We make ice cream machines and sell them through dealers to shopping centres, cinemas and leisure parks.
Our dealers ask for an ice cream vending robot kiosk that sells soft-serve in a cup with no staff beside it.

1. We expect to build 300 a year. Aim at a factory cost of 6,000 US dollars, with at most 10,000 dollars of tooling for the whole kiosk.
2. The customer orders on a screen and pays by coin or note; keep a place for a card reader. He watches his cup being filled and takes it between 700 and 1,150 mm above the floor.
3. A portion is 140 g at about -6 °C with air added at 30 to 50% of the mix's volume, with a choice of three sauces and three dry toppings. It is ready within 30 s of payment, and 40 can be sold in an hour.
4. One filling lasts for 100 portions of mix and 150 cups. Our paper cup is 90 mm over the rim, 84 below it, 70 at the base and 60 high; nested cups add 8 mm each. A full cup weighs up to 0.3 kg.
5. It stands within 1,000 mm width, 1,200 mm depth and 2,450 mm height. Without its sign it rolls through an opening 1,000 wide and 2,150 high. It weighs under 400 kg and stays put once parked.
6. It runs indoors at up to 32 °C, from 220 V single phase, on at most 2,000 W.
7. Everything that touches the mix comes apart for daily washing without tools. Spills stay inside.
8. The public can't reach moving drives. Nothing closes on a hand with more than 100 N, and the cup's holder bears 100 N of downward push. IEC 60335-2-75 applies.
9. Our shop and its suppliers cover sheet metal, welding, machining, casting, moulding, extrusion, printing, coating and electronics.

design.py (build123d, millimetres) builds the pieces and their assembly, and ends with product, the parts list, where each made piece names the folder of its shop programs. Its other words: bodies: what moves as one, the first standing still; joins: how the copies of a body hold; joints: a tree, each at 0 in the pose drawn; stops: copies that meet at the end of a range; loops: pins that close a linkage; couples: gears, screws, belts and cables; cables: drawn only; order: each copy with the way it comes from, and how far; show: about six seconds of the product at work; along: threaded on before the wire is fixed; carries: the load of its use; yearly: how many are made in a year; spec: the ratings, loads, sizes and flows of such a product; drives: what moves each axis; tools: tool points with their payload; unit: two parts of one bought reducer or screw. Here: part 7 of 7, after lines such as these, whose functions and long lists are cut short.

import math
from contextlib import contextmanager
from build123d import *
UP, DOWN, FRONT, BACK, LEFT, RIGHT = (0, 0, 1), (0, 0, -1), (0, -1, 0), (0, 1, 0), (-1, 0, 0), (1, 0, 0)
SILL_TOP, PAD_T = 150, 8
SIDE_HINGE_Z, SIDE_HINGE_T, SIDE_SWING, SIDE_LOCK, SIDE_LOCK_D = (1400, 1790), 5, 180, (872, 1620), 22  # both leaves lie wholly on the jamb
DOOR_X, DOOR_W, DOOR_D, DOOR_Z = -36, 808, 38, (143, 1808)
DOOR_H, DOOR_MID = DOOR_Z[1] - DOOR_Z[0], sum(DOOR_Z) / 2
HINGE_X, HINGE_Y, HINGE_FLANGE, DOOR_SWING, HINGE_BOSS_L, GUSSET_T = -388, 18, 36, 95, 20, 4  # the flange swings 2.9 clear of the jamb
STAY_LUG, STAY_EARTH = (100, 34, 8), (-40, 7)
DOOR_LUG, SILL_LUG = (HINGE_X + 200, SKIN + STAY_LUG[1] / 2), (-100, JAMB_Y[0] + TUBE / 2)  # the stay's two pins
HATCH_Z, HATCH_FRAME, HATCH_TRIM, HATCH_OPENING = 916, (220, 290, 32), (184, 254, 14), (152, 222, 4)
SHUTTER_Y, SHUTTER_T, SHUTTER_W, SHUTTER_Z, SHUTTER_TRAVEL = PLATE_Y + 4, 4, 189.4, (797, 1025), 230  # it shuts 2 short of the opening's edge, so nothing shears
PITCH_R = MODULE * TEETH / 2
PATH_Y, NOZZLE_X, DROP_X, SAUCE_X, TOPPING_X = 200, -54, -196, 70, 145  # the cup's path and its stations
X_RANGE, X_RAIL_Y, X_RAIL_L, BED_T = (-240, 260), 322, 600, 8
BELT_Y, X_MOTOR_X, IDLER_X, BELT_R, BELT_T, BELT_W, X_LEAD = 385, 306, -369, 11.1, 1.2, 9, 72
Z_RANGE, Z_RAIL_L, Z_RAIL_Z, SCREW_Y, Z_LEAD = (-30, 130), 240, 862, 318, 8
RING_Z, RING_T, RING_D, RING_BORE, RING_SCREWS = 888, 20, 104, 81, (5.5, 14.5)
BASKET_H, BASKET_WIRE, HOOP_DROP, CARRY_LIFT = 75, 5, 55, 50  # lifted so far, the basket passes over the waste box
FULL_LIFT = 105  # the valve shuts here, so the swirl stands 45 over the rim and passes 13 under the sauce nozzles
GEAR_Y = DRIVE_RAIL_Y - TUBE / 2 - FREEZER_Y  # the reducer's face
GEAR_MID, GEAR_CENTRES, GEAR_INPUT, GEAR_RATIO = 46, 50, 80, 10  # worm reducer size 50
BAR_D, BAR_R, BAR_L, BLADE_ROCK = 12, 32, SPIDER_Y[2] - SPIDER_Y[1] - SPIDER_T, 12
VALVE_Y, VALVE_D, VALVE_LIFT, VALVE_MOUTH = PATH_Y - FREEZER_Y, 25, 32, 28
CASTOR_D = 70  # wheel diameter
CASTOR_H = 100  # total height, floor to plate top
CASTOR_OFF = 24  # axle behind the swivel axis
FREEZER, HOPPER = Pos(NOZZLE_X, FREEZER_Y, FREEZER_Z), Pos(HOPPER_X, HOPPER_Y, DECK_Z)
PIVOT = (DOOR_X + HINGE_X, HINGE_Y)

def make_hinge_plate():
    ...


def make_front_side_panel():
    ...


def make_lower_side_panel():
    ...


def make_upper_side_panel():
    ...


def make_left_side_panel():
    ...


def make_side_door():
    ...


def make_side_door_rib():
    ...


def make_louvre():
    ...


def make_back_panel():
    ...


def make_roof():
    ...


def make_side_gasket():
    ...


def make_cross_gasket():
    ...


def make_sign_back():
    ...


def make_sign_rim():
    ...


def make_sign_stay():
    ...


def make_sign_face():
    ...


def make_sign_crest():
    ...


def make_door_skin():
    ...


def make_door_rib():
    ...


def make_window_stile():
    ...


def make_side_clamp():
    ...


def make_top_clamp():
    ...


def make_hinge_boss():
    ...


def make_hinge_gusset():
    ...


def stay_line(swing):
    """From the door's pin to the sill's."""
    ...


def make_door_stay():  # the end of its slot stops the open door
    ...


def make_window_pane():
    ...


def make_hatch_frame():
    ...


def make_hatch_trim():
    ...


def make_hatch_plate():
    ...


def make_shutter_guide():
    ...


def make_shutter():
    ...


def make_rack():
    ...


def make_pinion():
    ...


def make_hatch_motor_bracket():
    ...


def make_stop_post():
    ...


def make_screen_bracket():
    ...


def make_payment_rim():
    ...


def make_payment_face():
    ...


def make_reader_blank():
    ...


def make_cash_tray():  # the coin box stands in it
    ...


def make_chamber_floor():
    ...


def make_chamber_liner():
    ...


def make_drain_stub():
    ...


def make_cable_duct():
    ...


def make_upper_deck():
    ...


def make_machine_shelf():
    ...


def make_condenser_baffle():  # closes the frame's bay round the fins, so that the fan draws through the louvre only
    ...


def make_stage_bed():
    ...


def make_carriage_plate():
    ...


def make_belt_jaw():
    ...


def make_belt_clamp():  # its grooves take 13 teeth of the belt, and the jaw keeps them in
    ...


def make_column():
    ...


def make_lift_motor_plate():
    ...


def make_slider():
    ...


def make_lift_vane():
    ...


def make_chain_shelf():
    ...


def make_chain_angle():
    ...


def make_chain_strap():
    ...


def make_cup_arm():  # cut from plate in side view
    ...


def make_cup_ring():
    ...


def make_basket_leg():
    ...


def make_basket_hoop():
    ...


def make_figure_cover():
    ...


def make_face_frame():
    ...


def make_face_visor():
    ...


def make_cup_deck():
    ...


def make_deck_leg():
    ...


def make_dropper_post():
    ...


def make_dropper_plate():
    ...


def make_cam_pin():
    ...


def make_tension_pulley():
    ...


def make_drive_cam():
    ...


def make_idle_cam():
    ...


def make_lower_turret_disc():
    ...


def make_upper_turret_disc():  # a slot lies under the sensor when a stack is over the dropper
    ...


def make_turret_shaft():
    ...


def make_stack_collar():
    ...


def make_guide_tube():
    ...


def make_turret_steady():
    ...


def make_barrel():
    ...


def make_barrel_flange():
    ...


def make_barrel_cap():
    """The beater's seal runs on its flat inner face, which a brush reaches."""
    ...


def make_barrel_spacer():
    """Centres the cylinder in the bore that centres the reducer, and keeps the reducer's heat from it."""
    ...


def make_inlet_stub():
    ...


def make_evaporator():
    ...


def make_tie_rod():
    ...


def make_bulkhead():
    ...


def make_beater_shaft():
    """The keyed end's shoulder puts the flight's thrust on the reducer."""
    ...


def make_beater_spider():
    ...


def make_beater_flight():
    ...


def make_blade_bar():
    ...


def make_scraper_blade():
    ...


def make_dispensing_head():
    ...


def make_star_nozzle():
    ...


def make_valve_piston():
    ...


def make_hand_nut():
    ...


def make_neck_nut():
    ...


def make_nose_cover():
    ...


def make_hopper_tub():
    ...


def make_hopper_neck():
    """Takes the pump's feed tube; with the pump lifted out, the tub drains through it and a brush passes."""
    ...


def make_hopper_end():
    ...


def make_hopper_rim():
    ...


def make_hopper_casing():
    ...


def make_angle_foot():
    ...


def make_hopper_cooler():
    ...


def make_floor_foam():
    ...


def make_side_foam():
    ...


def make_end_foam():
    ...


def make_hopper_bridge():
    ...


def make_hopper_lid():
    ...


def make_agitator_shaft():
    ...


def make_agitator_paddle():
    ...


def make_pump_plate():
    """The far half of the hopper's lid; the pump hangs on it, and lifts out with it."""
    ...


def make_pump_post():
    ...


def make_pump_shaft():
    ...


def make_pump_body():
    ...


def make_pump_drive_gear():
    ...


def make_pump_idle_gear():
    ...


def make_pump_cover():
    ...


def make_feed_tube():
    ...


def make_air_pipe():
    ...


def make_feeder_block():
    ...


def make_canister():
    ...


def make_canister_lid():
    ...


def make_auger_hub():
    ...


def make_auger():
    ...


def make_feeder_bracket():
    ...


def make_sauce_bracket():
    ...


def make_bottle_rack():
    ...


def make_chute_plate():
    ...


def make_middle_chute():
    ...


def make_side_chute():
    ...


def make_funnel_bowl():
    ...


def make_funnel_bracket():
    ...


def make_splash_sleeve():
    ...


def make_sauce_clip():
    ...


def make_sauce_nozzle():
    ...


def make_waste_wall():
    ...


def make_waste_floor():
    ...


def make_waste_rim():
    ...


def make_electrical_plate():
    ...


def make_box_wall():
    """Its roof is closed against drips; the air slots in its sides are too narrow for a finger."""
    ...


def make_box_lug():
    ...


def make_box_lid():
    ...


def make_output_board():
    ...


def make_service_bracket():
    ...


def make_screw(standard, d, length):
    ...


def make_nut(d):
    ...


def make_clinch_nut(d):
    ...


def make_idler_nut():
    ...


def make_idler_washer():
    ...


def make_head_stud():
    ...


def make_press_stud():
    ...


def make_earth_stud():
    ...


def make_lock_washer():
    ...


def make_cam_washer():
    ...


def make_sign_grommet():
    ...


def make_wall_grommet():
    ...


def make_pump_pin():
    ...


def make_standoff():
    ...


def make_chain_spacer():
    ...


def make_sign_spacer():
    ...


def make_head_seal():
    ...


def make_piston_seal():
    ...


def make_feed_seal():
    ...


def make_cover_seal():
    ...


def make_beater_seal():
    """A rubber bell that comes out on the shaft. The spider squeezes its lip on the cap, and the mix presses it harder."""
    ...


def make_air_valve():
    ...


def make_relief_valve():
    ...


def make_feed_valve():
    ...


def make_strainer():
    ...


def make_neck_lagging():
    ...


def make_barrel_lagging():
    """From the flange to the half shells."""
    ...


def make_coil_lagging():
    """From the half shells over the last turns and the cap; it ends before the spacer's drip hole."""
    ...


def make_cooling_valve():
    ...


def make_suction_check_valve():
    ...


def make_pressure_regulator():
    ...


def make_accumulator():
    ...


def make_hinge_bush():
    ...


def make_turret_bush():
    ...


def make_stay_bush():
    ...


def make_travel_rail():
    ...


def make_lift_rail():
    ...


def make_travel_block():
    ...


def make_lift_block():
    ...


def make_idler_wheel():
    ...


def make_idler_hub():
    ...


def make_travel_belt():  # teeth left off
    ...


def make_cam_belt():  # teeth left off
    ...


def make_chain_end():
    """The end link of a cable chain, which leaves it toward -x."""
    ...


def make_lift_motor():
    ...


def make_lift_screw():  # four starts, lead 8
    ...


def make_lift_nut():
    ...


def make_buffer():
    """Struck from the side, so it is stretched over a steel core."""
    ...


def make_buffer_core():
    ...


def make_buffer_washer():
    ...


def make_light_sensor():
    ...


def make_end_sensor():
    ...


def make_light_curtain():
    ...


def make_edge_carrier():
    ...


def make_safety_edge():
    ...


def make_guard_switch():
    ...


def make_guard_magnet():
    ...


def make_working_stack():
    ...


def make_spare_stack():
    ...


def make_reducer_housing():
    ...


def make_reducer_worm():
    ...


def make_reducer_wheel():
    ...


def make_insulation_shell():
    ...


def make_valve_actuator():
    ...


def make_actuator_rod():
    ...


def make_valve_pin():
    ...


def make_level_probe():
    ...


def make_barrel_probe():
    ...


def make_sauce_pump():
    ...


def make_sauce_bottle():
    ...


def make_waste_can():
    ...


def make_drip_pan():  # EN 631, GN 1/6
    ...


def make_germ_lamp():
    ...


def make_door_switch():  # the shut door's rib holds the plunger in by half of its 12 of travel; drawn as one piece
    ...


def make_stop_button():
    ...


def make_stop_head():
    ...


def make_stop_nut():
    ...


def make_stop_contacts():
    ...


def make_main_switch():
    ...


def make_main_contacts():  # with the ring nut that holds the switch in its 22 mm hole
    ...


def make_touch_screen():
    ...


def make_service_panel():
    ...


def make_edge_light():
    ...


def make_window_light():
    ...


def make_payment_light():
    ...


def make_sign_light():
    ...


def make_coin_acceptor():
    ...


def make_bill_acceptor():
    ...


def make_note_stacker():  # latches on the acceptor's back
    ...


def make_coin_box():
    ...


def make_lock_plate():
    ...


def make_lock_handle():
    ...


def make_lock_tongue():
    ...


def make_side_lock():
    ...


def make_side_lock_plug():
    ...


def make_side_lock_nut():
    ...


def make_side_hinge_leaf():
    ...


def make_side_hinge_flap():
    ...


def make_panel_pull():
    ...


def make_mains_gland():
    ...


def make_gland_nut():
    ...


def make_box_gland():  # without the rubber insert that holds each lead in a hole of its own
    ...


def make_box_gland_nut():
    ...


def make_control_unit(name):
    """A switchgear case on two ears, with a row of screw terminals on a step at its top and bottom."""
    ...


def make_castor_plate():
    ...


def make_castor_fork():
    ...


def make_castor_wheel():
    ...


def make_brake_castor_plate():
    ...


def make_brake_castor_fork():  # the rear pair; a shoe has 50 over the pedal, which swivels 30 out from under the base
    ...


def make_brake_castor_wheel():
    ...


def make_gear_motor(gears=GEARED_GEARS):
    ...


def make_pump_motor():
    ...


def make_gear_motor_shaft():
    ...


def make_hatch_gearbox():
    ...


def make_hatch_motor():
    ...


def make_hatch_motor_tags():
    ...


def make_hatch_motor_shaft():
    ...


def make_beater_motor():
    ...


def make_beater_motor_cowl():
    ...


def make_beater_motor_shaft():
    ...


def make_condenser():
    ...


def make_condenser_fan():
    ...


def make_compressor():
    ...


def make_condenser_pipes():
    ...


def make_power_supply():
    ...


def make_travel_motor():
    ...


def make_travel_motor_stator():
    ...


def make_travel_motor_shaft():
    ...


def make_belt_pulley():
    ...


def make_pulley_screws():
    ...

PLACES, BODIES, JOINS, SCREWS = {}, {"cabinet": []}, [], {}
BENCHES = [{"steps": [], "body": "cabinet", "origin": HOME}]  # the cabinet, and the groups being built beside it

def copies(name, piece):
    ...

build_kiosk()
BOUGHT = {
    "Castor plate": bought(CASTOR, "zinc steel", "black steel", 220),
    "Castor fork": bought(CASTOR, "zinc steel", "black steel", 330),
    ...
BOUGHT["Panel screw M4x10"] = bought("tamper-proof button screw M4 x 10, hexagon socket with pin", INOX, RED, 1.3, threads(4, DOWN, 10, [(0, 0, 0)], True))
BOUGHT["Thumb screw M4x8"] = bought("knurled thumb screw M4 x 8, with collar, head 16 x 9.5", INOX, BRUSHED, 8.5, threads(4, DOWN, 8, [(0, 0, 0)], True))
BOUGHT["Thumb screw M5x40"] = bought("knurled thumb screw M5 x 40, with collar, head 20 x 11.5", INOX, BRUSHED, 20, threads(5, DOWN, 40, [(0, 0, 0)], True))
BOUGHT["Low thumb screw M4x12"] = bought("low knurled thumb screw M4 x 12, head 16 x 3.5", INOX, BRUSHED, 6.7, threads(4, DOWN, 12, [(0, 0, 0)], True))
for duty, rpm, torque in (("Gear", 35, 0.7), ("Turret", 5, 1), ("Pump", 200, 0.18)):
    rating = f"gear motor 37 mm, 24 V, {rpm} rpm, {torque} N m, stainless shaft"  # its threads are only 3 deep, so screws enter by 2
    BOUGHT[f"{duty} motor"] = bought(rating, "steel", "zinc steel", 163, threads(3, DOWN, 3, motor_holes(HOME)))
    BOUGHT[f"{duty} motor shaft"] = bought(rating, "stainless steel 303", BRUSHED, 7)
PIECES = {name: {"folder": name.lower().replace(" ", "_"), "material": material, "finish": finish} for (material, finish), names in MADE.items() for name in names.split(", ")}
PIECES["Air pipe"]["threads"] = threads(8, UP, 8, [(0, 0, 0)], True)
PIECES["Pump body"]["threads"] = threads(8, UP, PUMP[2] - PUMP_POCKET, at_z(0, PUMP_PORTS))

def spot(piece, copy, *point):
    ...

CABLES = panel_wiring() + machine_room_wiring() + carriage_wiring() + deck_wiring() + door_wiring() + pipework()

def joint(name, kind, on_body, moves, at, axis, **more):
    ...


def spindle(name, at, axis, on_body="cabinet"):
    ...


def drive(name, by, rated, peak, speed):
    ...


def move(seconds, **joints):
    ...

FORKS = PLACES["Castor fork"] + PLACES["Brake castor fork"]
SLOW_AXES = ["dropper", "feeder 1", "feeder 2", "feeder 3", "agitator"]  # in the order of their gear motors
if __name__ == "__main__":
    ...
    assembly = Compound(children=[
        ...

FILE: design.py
        *copies("Lock washer", make_lock_washer()),  # Lock washer
        *copies("Button screw M4x8", make_screw("ISO7380", 4, 8)),  # Button screw M4x8
        *copies("Castor plate", make_castor_plate()),  # Castor plate
        *copies("Castor fork", make_castor_fork()),  # Castor fork
        *copies("Castor wheel", make_castor_wheel()),  # Castor wheel
        *copies("Hexagon screw M6x20", make_screw("ISO4017", 6, 20)),  # Hexagon screw M6x20
        *copies("Nut M6", make_nut(6)),  # Nut M6
        *copies("Brake castor plate", make_brake_castor_plate()),  # Brake castor plate
        *copies("Brake castor fork", make_brake_castor_fork()),  # Brake castor fork
        *copies("Brake castor wheel", make_brake_castor_wheel()),  # Brake castor wheel
        *copies("Side door", make_side_door()),  # Side door
        *copies("Side door rib", make_side_door_rib()),  # Side door rib
        *copies("Side hinge leaf", make_side_hinge_leaf()),  # Side hinge leaf
        *copies("Side hinge flap", make_side_hinge_flap()),  # Side hinge flap
        *copies("Side lock", make_side_lock()),  # Side lock
        *copies("Side lock plug", make_side_lock_plug()),  # Side lock plug
        *copies("Side lock nut", make_side_lock_nut()),  # Side lock nut
        *copies("Lock tongue", make_lock_tongue()),  # Lock tongue
        *copies("Hexagon screw M6x10", make_screw("ISO4017", 6, 10)),  # Hexagon screw M6x10
        *copies("Electrical plate", make_electrical_plate()),  # Electrical plate
        *copies("Box wall", make_box_wall()),  # Box wall
        *copies("Box lug", make_box_lug()),  # Box lug
        *copies("Clinch nut M4", make_clinch_nut(4)),  # Clinch nut M4
        *copies("Standoff", make_standoff()),  # Standoff
        *copies("Output board", make_output_board()),  # Output board
        *copies("Button screw M3x6", make_screw("ISO7380", 3, 6)),  # Button screw M3x6
        *copies("Breaker", make_control_unit("Breaker")),  # Breaker
        *copies("Branch breaker", make_control_unit("Branch breaker")),  # Branch breaker
        *copies("Inverter breaker", make_control_unit("Inverter breaker")),  # Inverter breaker
        *copies("Earth block", make_control_unit("Earth block")),  # Earth block
        *copies("Fuse block", make_control_unit("Fuse block")),  # Fuse block
        *copies("Hatch relay", make_control_unit("Hatch relay")),  # Hatch relay
        *copies("Contactor", make_control_unit("Contactor")),  # Contactor
        *copies("Inverter", make_control_unit("Inverter")),  # Inverter
        *copies("Controller", make_control_unit("Controller")),  # Controller
        *copies("Screen computer", make_control_unit("Screen computer")),  # Screen computer
        *copies("Stepper driver", make_control_unit("Stepper driver")),  # Stepper driver
        *copies("Earth stud", make_earth_stud()),  # Earth stud
        *copies("Nut M4", make_nut(4)),  # Nut M4
        *copies("Power supply", make_power_supply()),  # Power supply
        *copies("Button screw M4x5", make_screw("ISO7380", 4, 5)),  # Button screw M4x5
        *copies("Box gland", make_box_gland()),  # Box gland
        *copies("Box gland nut", make_box_gland_nut()),  # Box gland nut
        *copies("Box lid", make_box_lid()),  # Box lid
        *copies("Main switch", make_main_switch()),  # Main switch
        *copies("Main contacts", make_main_contacts()),  # Main contacts
        *copies("Button screw M5x12", make_screw("ISO7380", 5, 12)),  # Button screw M5x12
        *copies("Chamber floor", make_chamber_floor()),  # Chamber floor
        *copies("Drain stub", make_drain_stub()),  # Drain stub
        *copies("Chamber liner", make_chamber_liner()),  # Chamber liner
        *copies("Cable duct", make_cable_duct()),  # Cable duct
        *copies("Wall grommet", make_wall_grommet()),  # Wall grommet
        *copies("Stage bed", make_stage_bed()),  # Stage bed
        *copies("Travel rail", make_travel_rail()),  # Travel rail
        *copies("Cap screw M3x12", make_screw("ISO4762", 3, 12)),  # Cap screw M3x12
        *copies("Travel block", make_travel_block()),  # Travel block
        *copies("Travel motor", make_travel_motor()),  # Travel motor
        *copies("Travel motor stator", make_travel_motor_stator()),  # Travel motor stator
        *copies("Travel motor shaft", make_travel_motor_shaft()),  # Travel motor shaft
        *copies("Belt pulley", make_belt_pulley()),  # Belt pulley
        *copies("Pulley screws", make_pulley_screws()),  # Pulley screws
        *copies("Cap screw M5x12", make_screw("ISO4762", 5, 12)),  # Cap screw M5x12
        *copies("Idler hub", make_idler_hub()),  # Idler hub
        *copies("Idler wheel", make_idler_wheel()),  # Idler wheel
        *copies("Cap screw M5x35", make_screw("ISO4762", 5, 35)),  # Cap screw M5x35
        *copies("Idler washer", make_idler_washer()),  # Idler washer
        *copies("Idler nut", make_idler_nut()),  # Idler nut
        *copies("Travel belt", make_travel_belt()),  # Travel belt
        *copies("Light sensor", make_light_sensor()),  # Light sensor
        *copies("Button screw M3x12", make_screw("ISO7380", 3, 12)),  # Button screw M3x12
        *copies("Carriage plate", make_carriage_plate()),  # Carriage plate
        *copies("Belt jaw", make_belt_jaw()),  # Belt jaw
        *copies("Button screw M4x16", make_screw("ISO7380", 4, 16)),  # Button screw M4x16
        *copies("Column", make_column()),  # Column
        *copies("Countersunk screw M4x16", make_screw("ISO10642", 4, 16)),  # Countersunk screw M4x16
        *copies("Belt clamp", make_belt_clamp()),  # Belt clamp
        *copies("Button screw M4x12", make_screw("ISO7380", 4, 12)),  # Button screw M4x12
        *copies("Lift rail", make_lift_rail()),  # Lift rail
        *copies("Buffer core", make_buffer_core()),  # Buffer core
        *copies("Buffer", make_buffer()),  # Buffer
        *copies("Buffer washer", make_buffer_washer()),  # Buffer washer
        *copies("Lift block", make_lift_block()),  # Lift block
        *copies("Slider", make_slider()),  # Slider
        *copies("Lift nut", make_lift_nut()),  # Lift nut
        *copies("Cap screw M3x10", make_screw("ISO4762", 3, 10)),  # Cap screw M3x10
        *copies("Lift vane", make_lift_vane()),  # Lift vane
        *copies("Cap screw M3x40", make_screw("ISO4762", 3, 40)),  # Cap screw M3x40
        *copies("Lift motor plate", make_lift_motor_plate()),  # Lift motor plate
        *copies("Lift motor", make_lift_motor()),  # Lift motor
        *copies("Lift screw", make_lift_screw()),  # Lift screw
        *copies("Figure cover", make_figure_cover()),  # Figure cover
        *copies("Chain angle", make_chain_angle()),  # Chain angle
        *copies("Face frame", make_face_frame()),  # Face frame
        *copies("Face visor", make_face_visor()),  # Face visor
        *copies("Cup arm", make_cup_arm()),  # Cup arm
        *copies("Cup ring", make_cup_ring()),  # Cup ring
        *copies("Chain strap", make_chain_strap()),  # Chain strap
        *copies("Button screw M4x25", make_screw("ISO7380", 4, 25)),  # Button screw M4x25
        *copies("Button screw M5x10", make_screw("ISO7380", 5, 10)),  # Button screw M5x10
        *copies("Basket hoop", make_basket_hoop()),  # Basket hoop
        *copies("Basket leg", make_basket_leg()),  # Basket leg
        *copies("Countersunk screw M3x25", make_screw("ISO10642", 3, 25)),  # Countersunk screw M3x25
        *copies("Chain spacer", make_chain_spacer()),  # Chain spacer
        *copies("Chain shelf", make_chain_shelf()),  # Chain shelf
        *copies("Cap screw M4x40", make_screw("ISO4762", 4, 40)),  # Cap screw M4x40
        *copies("Chain end", make_chain_end()),  # Chain end
        *copies("Button screw M3x5", make_screw("ISO7380", 3, 5)),  # Button screw M3x5
        *copies("Machine shelf", make_machine_shelf()),  # Machine shelf
        *copies("Condenser", make_condenser()),  # Condenser
        *copies("Condenser fan", make_condenser_fan()),  # Condenser fan
        *copies("Compressor", make_compressor()),  # Compressor
        *copies("Condenser pipes", make_condenser_pipes()),  # Condenser pipes
        *copies("Hexagon screw M8x16", make_screw("ISO4017", 8, 16)),  # Hexagon screw M8x16
        *copies("Nut M8", make_nut(8)),  # Nut M8
        *copies("Cooling valve", make_cooling_valve()),  # Cooling valve
        *copies("Suction check valve", make_suction_check_valve()),  # Suction check valve
        *copies("Pressure regulator", make_pressure_regulator()),  # Pressure regulator
        *copies("Accumulator", make_accumulator()),  # Accumulator
        *copies("Bulkhead", make_bulkhead()),  # Bulkhead
        *copies("Cap screw M5x16", make_screw("ISO4762", 5, 16)),  # Cap screw M5x16
        *copies("Tie rod", make_tie_rod()),  # Tie rod
        *copies("Hexagon screw M8x20", make_screw("ISO4017", 8, 20)),  # Hexagon screw M8x20
        *copies("Reducer housing", make_reducer_housing()),  # Reducer housing
        *copies("Reducer worm", make_reducer_worm()),  # Reducer worm
        *copies("Reducer wheel", make_reducer_wheel()),  # Reducer wheel
        *copies("Beater motor", make_beater_motor()),  # Beater motor
        *copies("Beater motor cowl", make_beater_motor_cowl()),  # Beater motor cowl
        *copies("Beater motor shaft", make_beater_motor_shaft()),  # Beater motor shaft
        *copies("Hexagon screw M6x16", make_screw("ISO4017", 6, 16)),  # Hexagon screw M6x16
        *copies("Cap screw M8x16", make_screw("ISO4762", 8, 16)),  # Cap screw M8x16
        *copies("Barrel", make_barrel()),  # Barrel
        *copies("Barrel flange", make_barrel_flange()),  # Barrel flange
        *copies("Barrel cap", make_barrel_cap()),  # Barrel cap
        *copies("Evaporator", make_evaporator()),  # Evaporator
        *copies("Inlet stub", make_inlet_stub()),  # Inlet stub
        *copies("Guard switch", make_guard_switch()),  # Guard switch
        *copies("Insulation shell", make_insulation_shell()),  # Insulation shell
        *copies("Barrel lagging", make_barrel_lagging()),  # Barrel lagging
        *copies("Barrel probe", make_barrel_probe()),  # Barrel probe
        *copies("Barrel spacer", make_barrel_spacer()),  # Barrel spacer
        *copies("Countersunk screw M8x25", make_screw("ISO10642", 8, 25)),  # Countersunk screw M8x25
        *copies("Nose cover", make_nose_cover()),  # Nose cover

        *copies("Button screw M4x6", make_screw("ISO7380", 4, 6)),  # Button screw M4x6
        *copies("Head stud", make_head_stud()),  # Head stud
        *copies("Beater shaft", make_beater_shaft()),  # Beater shaft
        *copies("Beater spider", make_beater_spider()),  # Beater spider
        *copies("Beater flight", make_beater_flight()),  # Beater flight
        *copies("Blade bar", make_blade_bar()),  # Blade bar
        *copies("Scraper blade", make_scraper_blade()),  # Scraper blade
        *copies("Beater seal", make_beater_seal()),  # Beater seal
        *copies("Dispensing head", make_dispensing_head()),  # Dispensing head
        *copies("Head seal", make_head_seal()),  # Head seal
        *copies("Guard magnet", make_guard_magnet()),  # Guard magnet
        *copies("Star nozzle", make_star_nozzle()),  # Star nozzle
        *copies("Low thumb screw M4x12", make_screw("DIN653", 4, 12)),  # Low thumb screw M4x12
        *copies("Valve piston", make_valve_piston()),  # Valve piston
        *copies("Piston seal", make_piston_seal()),  # Piston seal
        *copies("Hand nut", make_hand_nut()),  # Hand nut
        *copies("Neck nut", make_neck_nut()),  # Neck nut
        *copies("Cup deck", make_cup_deck()),  # Cup deck
        *copies("Turret motor", make_gear_motor()),  # Turret motor
        *copies("Turret motor shaft", make_gear_motor_shaft()),  # Turret motor shaft
        *copies("Button screw M3x10", make_screw("ISO7380", 3, 10)),  # Button screw M3x10
        *copies("Dropper plate", make_dropper_plate()),  # Dropper plate
        *copies("Gear motor", make_gear_motor()),  # Gear motor
        *copies("Gear motor shaft", make_gear_motor_shaft()),  # Gear motor shaft
        *copies("Dropper post", make_dropper_post()),  # Dropper post
        *copies("Cam pin", make_cam_pin()),  # Cam pin
        *copies("Cam washer", make_cam_washer()),  # Cam washer
        *copies("Button screw M4x10", make_screw("ISO7380", 4, 10)),  # Button screw M4x10
        *copies("Tension pulley", make_tension_pulley()),  # Tension pulley
        *copies("Drive cam", make_drive_cam()),  # Drive cam
        *copies("Idle cam", make_idle_cam()),  # Idle cam
        *copies("Cam belt", make_cam_belt()),  # Cam belt
        *copies("Countersunk screw M3x10", make_screw("ISO10642", 3, 10)),  # Countersunk screw M3x10
        *copies("Deck leg", make_deck_leg()),  # Deck leg
        *copies("Funnel bracket", make_funnel_bracket()),  # Funnel bracket
        *copies("Splash sleeve", make_splash_sleeve()),  # Splash sleeve
        *copies("Sauce clip", make_sauce_clip()),  # Sauce clip
        *copies("Sauce nozzle", make_sauce_nozzle()),  # Sauce nozzle
        *copies("Funnel bowl", make_funnel_bowl()),  # Funnel bowl
        *copies("Waste floor", make_waste_floor()),  # Waste floor
        *copies("Waste wall", make_waste_wall()),  # Waste wall
        *copies("Waste rim", make_waste_rim()),  # Waste rim
        *copies("Cap screw M4x6", make_screw("ISO4762", 4, 6)),  # Cap screw M4x6
        *copies("Drip pan", make_drip_pan()),  # Drip pan
        *copies("Upper deck", make_upper_deck()),  # Upper deck
        *copies("Chute plate", make_chute_plate()),  # Chute plate
        *copies("Middle chute", make_middle_chute()),  # Middle chute
        *copies("Side chute", make_side_chute()),  # Side chute
        *copies("Germ lamp", make_germ_lamp()),  # Germ lamp
        *copies("Feeder bracket", make_feeder_bracket()),  # Feeder bracket
        *copies("Button screw M3x4", make_screw("ISO7380", 3, 4)),  # Button screw M3x4
        *copies("Auger hub", make_auger_hub()),  # Auger hub
        *copies("Auger", make_auger()),  # Auger
        *copies("Set screw M4x8", make_screw("ISO4026", 4, 8)),  # Set screw M4x8
        *copies("Feeder block", make_feeder_block()),  # Feeder block
        *copies("Canister", make_canister()),  # Canister
        *copies("Canister lid", make_canister_lid()),  # Canister lid
        *copies("Cap screw M4x55", make_screw("ISO4762", 4, 55)),  # Cap screw M4x55
        *copies("Sauce bracket", make_sauce_bracket()),  # Sauce bracket
        *copies("Sauce pump", make_sauce_pump()),  # Sauce pump
        *copies("Service bracket", make_service_bracket()),  # Service bracket
        *copies("Service panel", make_service_panel()),  # Service panel
        *copies("Stop button", make_stop_button()),  # Stop button
        *copies("Stop head", make_stop_head()),  # Stop head
        *copies("Stop nut", make_stop_nut()),  # Stop nut
        *copies("Stop contacts", make_stop_contacts()),  # Stop contacts
        *copies("Door switch", make_door_switch()),  # Door switch
        *copies("Hopper tub", make_hopper_tub()),  # Hopper tub
        *copies("Hopper end", make_hopper_end()),  # Hopper end
        *copies("Hopper rim", make_hopper_rim()),  # Hopper rim
        *copies("Hopper neck", make_hopper_neck()),  # Hopper neck
        *copies("Hopper casing", make_hopper_casing()),  # Hopper casing
        *copies("Angle foot", make_angle_foot()),  # Angle foot
        *copies("Hopper cooler", make_hopper_cooler()),  # Hopper cooler
        *copies("Side foam", make_side_foam()),  # Side foam
        *copies("End foam", make_end_foam()),  # End foam
        *copies("Floor foam", make_floor_foam()),  # Floor foam
        *copies("Neck lagging", make_neck_lagging()),  # Neck lagging
        *copies("Coil lagging", make_coil_lagging()),  # Coil lagging
        *copies("Hopper bridge", make_hopper_bridge()),  # Hopper bridge
        *copies("Level probe", make_level_probe()),  # Level probe
        *copies("Agitator shaft", make_agitator_shaft()),  # Agitator shaft
        *copies("Agitator paddle", make_agitator_paddle()),  # Agitator paddle
        *copies("Pump plate", make_pump_plate()),  # Pump plate
        *copies("Pump motor", make_pump_motor()),  # Pump motor
        *copies("Pump motor shaft", make_gear_motor_shaft()),  # Pump motor shaft
        *copies("Pump shaft", make_pump_shaft()),  # Pump shaft
        *copies("Pump post", make_pump_post()),  # Pump post
        *copies("Pump body", make_pump_body()),  # Pump body
        *copies("Pump pin", make_pump_pin()),  # Pump pin
        *copies("Cover seal", make_cover_seal()),  # Cover seal
        *copies("Relief valve", make_relief_valve()),  # Relief valve
        *copies("Air pipe", make_air_pipe()),  # Air pipe
        *copies("Air valve", make_air_valve()),  # Air valve
        *copies("Pump drive gear", make_pump_drive_gear()),  # Pump drive gear
        *copies("Pump idle gear", make_pump_idle_gear()),  # Pump idle gear
        *copies("Pump cover", make_pump_cover()),  # Pump cover
        *copies("Feed tube", make_feed_tube()),  # Feed tube
        *copies("Feed seal", make_feed_seal()),  # Feed seal
        *copies("Feed valve", make_feed_valve()),  # Feed valve
        *copies("Strainer", make_strainer()),  # Strainer
        *copies("Thumb screw M5x40", make_screw("DIN464", 5, 40)),  # Thumb screw M5x40
        *copies("Thumb screw M4x8", make_screw("DIN464", 4, 8)),  # Thumb screw M4x8
        *copies("Hopper lid", make_hopper_lid()),  # Hopper lid
        *copies("Valve actuator", make_valve_actuator()),  # Valve actuator
        *copies("Actuator rod", make_actuator_rod()),  # Actuator rod
        *copies("Valve pin", make_valve_pin()),  # Valve pin
        *copies("Turret shaft", make_turret_shaft()),  # Turret shaft
        *copies("Lower turret disc", make_lower_turret_disc()),  # Lower turret disc
        *copies("Upper turret disc", make_upper_turret_disc()),  # Upper turret disc
        *copies("Stack collar", make_stack_collar()),  # Stack collar
        *copies("Guide tube", make_guide_tube()),  # Guide tube
        *copies("Turret steady", make_turret_steady()),  # Turret steady
        *copies("Turret bush", make_turret_bush()),  # Turret bush
        *copies("Bottle rack", make_bottle_rack()),  # Bottle rack
        *copies("Sauce bottle", make_sauce_bottle()),  # Sauce bottle
        *copies("Spare stack", make_spare_stack()),  # Spare stack
        *copies("Working stack", make_working_stack()),  # Working stack
        *copies("Waste can", make_waste_can()),  # Waste can
        *copies("Side gasket", make_side_gasket()),  # Side gasket
        *copies("Cross gasket", make_cross_gasket()),  # Cross gasket
        *copies("Condenser baffle", make_condenser_baffle()),  # Condenser baffle
        *copies("Door skin", make_door_skin()),  # Door skin
        *copies("Door rib", make_door_rib()),  # Door rib
        *copies("Window stile", make_window_stile()),  # Window stile
        *copies("Hinge boss", make_hinge_boss()),  # Hinge boss
        *copies("Hinge gusset", make_hinge_gusset()),  # Hinge gusset
        *copies("Cash tray", make_cash_tray()),  # Cash tray
        *copies("Payment rim", make_payment_rim()),  # Payment rim
        *copies("Payment face", make_payment_face()),  # Payment face
        *copies("Hinge bush", make_hinge_bush()),  # Hinge bush
        *copies("Reader blank", make_reader_blank()),  # Reader blank
        *copies("Press stud", make_press_stud()),  # Press stud
        *copies("Coin acceptor", make_coin_acceptor()),  # Coin acceptor
        *copies("Bill acceptor", make_bill_acceptor()),  # Bill acceptor
        *copies("Note stacker", make_note_stacker()),  # Note stacker
        *copies("Coin box", make_coin_box()),  # Coin box
        *copies("Payment light", make_payment_light()),  # Payment light
        *copies("Edge light", make_edge_light()),  # Edge light
        *copies("Touch screen", make_touch_screen()),  # Touch screen
        *copies("Screen bracket", make_screen_bracket()),  # Screen bracket
        *copies("Lock plate", make_lock_plate()),  # Lock plate
        *copies("Lock handle", make_lock_handle()),  # Lock handle
        *copies("Window pane", make_window_pane()),  # Window pane
        *copies("Top clamp", make_top_clamp()),  # Top clamp
        *copies("Side clamp", make_side_clamp()),  # Side clamp
        *copies("Button screw M4x20", make_screw("ISO7380", 4, 20)),  # Button screw M4x20
        *copies("Hatch plate", make_hatch_plate()),  # Hatch plate
        *copies("Window light", make_window_light()),  # Window light
        *copies("Hatch frame", make_hatch_frame()),  # Hatch frame
        *copies("Shutter guide", make_shutter_guide()),  # Shutter guide
        *copies("Button screw M4x30", make_screw("ISO7380", 4, 30)),  # Button screw M4x30
        *copies("Hatch trim", make_hatch_trim()),  # Hatch trim
        *copies("Shutter", make_shutter()),  # Shutter
        *copies("Rack", make_rack()),  # Rack
        *copies("Edge carrier", make_edge_carrier()),  # Edge carrier
        *copies("Safety edge", make_safety_edge()),  # Safety edge
        *copies("Stop post", make_stop_post()),  # Stop post
        *copies("Hatch motor bracket", make_hatch_motor_bracket()),  # Hatch motor bracket
        *copies("Hatch gearbox", make_hatch_gearbox()),  # Hatch gearbox
        *copies("Hatch motor", make_hatch_motor()),  # Hatch motor
        *copies("Hatch motor tags", make_hatch_motor_tags()),  # Hatch motor tags
        *copies("Hatch motor shaft", make_hatch_motor_shaft()),  # Hatch motor shaft
        *copies("Pinion", make_pinion()),  # Pinion
        *copies("Door junction", make_control_unit("Door junction")),  # Door junction
        *copies("Light curtain", make_light_curtain()),  # Light curtain
        *copies("End sensor", make_end_sensor()),  # End sensor
        *copies("Button screw M3x16", make_screw("ISO7380", 3, 16)),  # Button screw M3x16
        *copies("Hinge plate", make_hinge_plate()),  # Hinge plate
        *copies("Door stay", make_door_stay()),  # Door stay
        *copies("Stay bush", make_stay_bush()),  # Stay bush
        *copies("Hexagon screw M6x12", make_screw("ISO4017", 6, 12)),  # Hexagon screw M6x12
        *copies("Back panel", make_back_panel()),  # Back panel
        *copies("Mains gland", make_mains_gland()),  # Mains gland
        *copies("Gland nut", make_gland_nut()),  # Gland nut
        *copies("Front side panel", make_front_side_panel()),  # Front side panel
        *copies("Lower side panel", make_lower_side_panel()),  # Lower side panel
        *copies("Upper side panel", make_upper_side_panel()),  # Upper side panel
        *copies("Louvre", make_louvre()),  # Louvre
        *copies("Panel pull", make_panel_pull()),  # Panel pull
        *copies("Panel screw M4x10", make_screw("ISO7380", 4, 10)),  # Panel screw M4x10
        *copies("Left side panel", make_left_side_panel()),  # Left side panel
        *copies("Roof", make_roof()),  # Roof
        *copies("Sign spacer", make_sign_spacer()),  # Sign spacer
        *copies("Sign back", make_sign_back()),  # Sign back
        *copies("Sign rim", make_sign_rim()),  # Sign rim
        *copies("Sign grommet", make_sign_grommet()),  # Sign grommet
        *copies("Sign light", make_sign_light()),  # Sign light
        *copies("Sign face", make_sign_face()),  # Sign face
        *copies("Sign crest", make_sign_crest()),  # Sign crest
        *copies("Sign stay", make_sign_stay()),  # Sign stay
    ])

product = {
    "name": "Soft-serve vending robot kiosk",
    "yearly": 300,
    "pieces": {**PIECES, **BOUGHT},
    "bodies": BODIES,
    "joins": JOINS,
    "joints": [
        joint("travel", "slide", "cabinet", "carriage", PLACES["Travel block"][0], RIGHT, range=X_RANGE, after={"lift": CARRY_LIFT}),
        joint("lift", "slide", "carriage", "lift", PLACES["Lift block"][0], UP, range=Z_RANGE),
        spindle("travel rotor", PLACES["Belt pulley"][0], UP),
        spindle("idler", PLACES["Idler wheel"][0], UP),
        spindle("lift rotor", PLACES["Lift screw"][0], UP, "carriage"),
        joint("valve", "slide", "cabinet", "valve", PLACES["Valve piston"][0], UP, range=(0, VALVE_LIFT)),
        spindle("beater", FREEZER * Pos(0, GEAR_Y + GEAR_MID, 0), BACK),  # forward, the blades' edges lead and the flight feeds the head
        *[joint(f"blade {k}", "hinge", "beater", f"blade {k}", place, BACK, range=(0, BLADE_ROCK), holds_by="load") for k, place in enumerate(PLACES["Scraper blade"], 1)],
        spindle("turret", PLACES["Turret motor"][0], UP),
        spindle("tensioner", PLACES["Tension pulley"][0], UP),
        spindle("beater rotor", PLACES["Beater motor"][0], RIGHT),
        *[spindle(name, place, Plane(place).z_dir) for name, place in zip(SLOW_AXES, PLACES["Gear motor"])],
        *[spindle(f"cam {k}", place, UP) for k, place in enumerate(PLACES["Idle cam"], 1)],
        spindle("pump", PLACES["Pump motor"][0], UP),  # forward, the teeth part at the strainer
        spindle("pump idler", PLACES["Pump idle gear"][0], UP),
        joint("door", "hinge", "cabinet", "door", (*PIVOT, DOOR_MID), DOWN, range=(0, DOOR_SWING), after={"lock": 90}),
        spindle("stay", PLACES["Door stay"][0] * Pos(0, 0, 1.5), UP, "door"),
        joint("lock", "hinge", "door", "lock", PLACES["Lock handle"][0], BACK, range=(0, 90), holds_by=["Lock plate-1", "Lock handle-1"]),
        joint("side door", "hinge", "cabinet", "side door", PLACES["Side hinge leaf"][0], UP, range=(0, SIDE_SWING), after={"side lock": 90}),
        joint("side lock", "hinge", "side door", "side lock", PLACES["Side lock"][0], RIGHT, range=(0, 90), holds_by=["Side lock-1", "Side lock plug-1"]),
        joint("hatch", "slide", "door", "shutter", (DOOR_X, SHUTTER_Y, HATCH_Z), DOWN, range=(0, SHUTTER_TRAVEL)),  # its worm locks it
        spindle("pinion", PLACES["Pinion"][0], FRONT, "door"),
        *[spindle(f"swivel {k}", place, UP) for k, place in enumerate(FORKS, 1)],
        *[spindle(f"wheel {k}", place * Pos(-CASTOR_OFF, 0, CASTOR_D / 2 - CASTOR_H), RIGHT, f"swivel {k}") for k, place in enumerate(FORKS, 1)],
        joint("cups", "hinge", "cabinet", "cups", PLACES["Working stack"][0], UP, lifts_off=True),  # it lies loose on the cams, and loses a cup at each turn
        joint("spare cups", "slide", "turret", "spare cups", PLACES["Spare stack"][0], UP, range=(0, 515), loose=True),
    ],
    "stops": [
        *[{"joint": "lift", "at": end, "between": ["Slider-1", f"Buffer-{k}"]} for k, end in enumerate(Z_RANGE, 1)],
        *[{"joint": "travel", "at": end, "between": ["Carriage plate-1", f"Buffer-{k}"]} for k, end in enumerate(X_RANGE, 3)],
        {"joint": "hatch", "at": 0, "between": ["Shutter-1", "Safety edge-1"]},
        {"joint": "hatch", "at": SHUTTER_TRAVEL, "between": ["Shutter-1", "Stop post-1"]},
        {"joint": "side door", "at": 0, "between": ["Side door-1", "Post-2"]},
        {"joint": "side door", "at": SIDE_SWING, "between": ["Side hinge flap-1", "Side hinge leaf-1"]},
        *[{"joint": "valve", "at": end, "between": ["Actuator rod-1", "Valve actuator-1"]} for end in (0, VALVE_LIFT)],
        *[{"joint": f"blade {k}", "at": end, "between": [f"Scraper blade-{k}", "Barrel-1"]} for k in (1, 2) for end in (0, BLADE_ROCK)],
        {"joint": "door", "at": 0, "between": ["Door skin-1", "Side gasket-1"]},
        {"joint": "door", "at": DOOR_SWING, "between": ["Door stay-1", "Stay bush-2"]},
    ],
    "loops": [{"between": ["stay", "cabinet"], "type": "slot", "at": (*SILL_LUG, SILL_TOP + STAY_LUG[2] + 1.7), "axis": UP, "along": stay_line(0).normalized()}],
    "couples": [
        {"follows": "travel rotor", "drive": "travel", "ratio": 360 / X_LEAD, "between": ["Belt pulley-1", "Belt clamp-1"], "belt": "Travel belt-1"},
        {"follows": "idler", "drive": "travel rotor", "between": ["Idler wheel-1", "Belt pulley-1"], "belt": "Travel belt-1"},
        {"follows": "lift rotor", "drive": "lift", "ratio": -360 / Z_LEAD, "between": ["Lift screw-1", "Lift nut-1"], "unit": True},
        {"follows": "beater rotor", "drive": "beater", "ratio": GEAR_RATIO, "between": ["Reducer worm-1", "Reducer wheel-1"], "unit": True},
        {"follows": "pinion", "drive": "hatch", "ratio": math.degrees(1 / PITCH_R), "between": ["Pinion-1", "Rack-1"]},
        {"follows": "pump idler", "drive": "pump", "ratio": -1, "between": ["Pump idle gear-1", "Pump drive gear-1"]},
        *[{"follows": f"cam {k}", "drive": "dropper", "between": [f"Idle cam-{k}", "Drive cam-1"], "belt": "Cam belt-1"} for k in (1, 2, 3)],
        {"follows": "tensioner", "drive": "dropper", "between": ["Tension pulley-1", "Drive cam-1"], "belt": "Cam belt-1"},
    ],
    "drives": [
        drive("travel", ["Travel motor-1", "Travel motor shaft-1"], 50, 80, 300),  # half the holding torque on a pitch radius of 11.5
        drive("lift", ["Lift motor-1", "Lift screw-1"], 60, 120, 80),
        drive("valve", ["Valve actuator-1", "Actuator rod-1"], 300, 400, 30),
        drive("beater", ["Beater motor-1", "Beater motor shaft-1"], 42, 70, 840),  # 5.1 N m x 10 x 0.82
        drive("hatch", ["Hatch motor-1", "Hatch motor shaft-1"], 33, 46, 94),  # the bridge's current limit sets the peak
        drive("pump", ["Pump motor-1", "Pump motor shaft-1"], 0.18, 0.5, 1200),  # 2.5 ml a turn
        drive("turret", ["Turret motor-1", "Turret motor shaft-1"], 1, 2, 30),
        *[drive(name, [f"Gear motor-{k}", f"Gear motor shaft-{k}"], 0.7, 2, 210) for k, name in enumerate(SLOW_AXES, 1)],
    ],
    "tools": [{"on": "Cup ring-1", "at": (NOZZLE_X, PATH_Y, RING_Z + RING_T), "payload_kg": 0.3}],
    "cables": CABLES,
    "order": BENCHES[0]["steps"],
    "show": [
        {"light": True, "seconds": 0.3},
        move(0.7, travel=DROP_X - NOZZLE_X, lift=40, beater=360, agitator=120),
        move(0.9, dropper=360, beater=720, agitator=240),
        move(0.6, travel=0, beater=900, agitator=300),
        move(0.7, lift=Z_RANGE[1], beater=1080, agitator=360),
        move(0.5, valve=VALVE_LIFT, beater=1440),
        move(1.0, lift=FULL_LIFT, beater=2160, pump=1080),
        move(0.4, valve=0),
        move(0.5, lift=CARRY_LIFT),
        move(0.5, travel=SAUCE_X - NOZZLE_X),
        move(0.4, travel=TOPPING_X - NOZZLE_X),
        move(0.8, feeder_1=-160, feeder_2=-160, feeder_3=-160),  # right-hand augers feed away from their motors when turned backward
        move(0.7, travel=DOOR_X - NOZZLE_X),
        move(0.6, lift=Z_RANGE[0]),
        move(1.0, hatch=SHUTTER_TRAVEL),
        move(0.8, hatch=0),
        move(0.4, travel=0, lift=0),
    ],
    "carries": [{"on": ["Cup ring-1"], "newtons": 3}, {"on": ["Hopper tub-1"], "newtons": 220}],
    "spec": {"size": [880, None, 2200], "grams": 320000, "volts": 220, "watts": 2000,
             "loads": [{"on": "Cup ring-1", "newtons": 100, "way": DOWN, "at": (NOZZLE_X, PATH_Y, RING_Z + RING_T)}, {"joint": "door", "newtons": 100},
                       {"joint": "beater", "newton_metres": 42}, {"in": "Barrel-1", "bar": 2}],
             "flows": [{"of": "ice cream mix", "bar": 2, "in": spot("Inlet stub", 1, 0, 0, 20), "out": spot("Star nozzle", 1, 0, 0, 1),
                        "open": {"valve": VALVE_LIFT}, "shut": {"valve": 0}, "bore": 8}]},
}
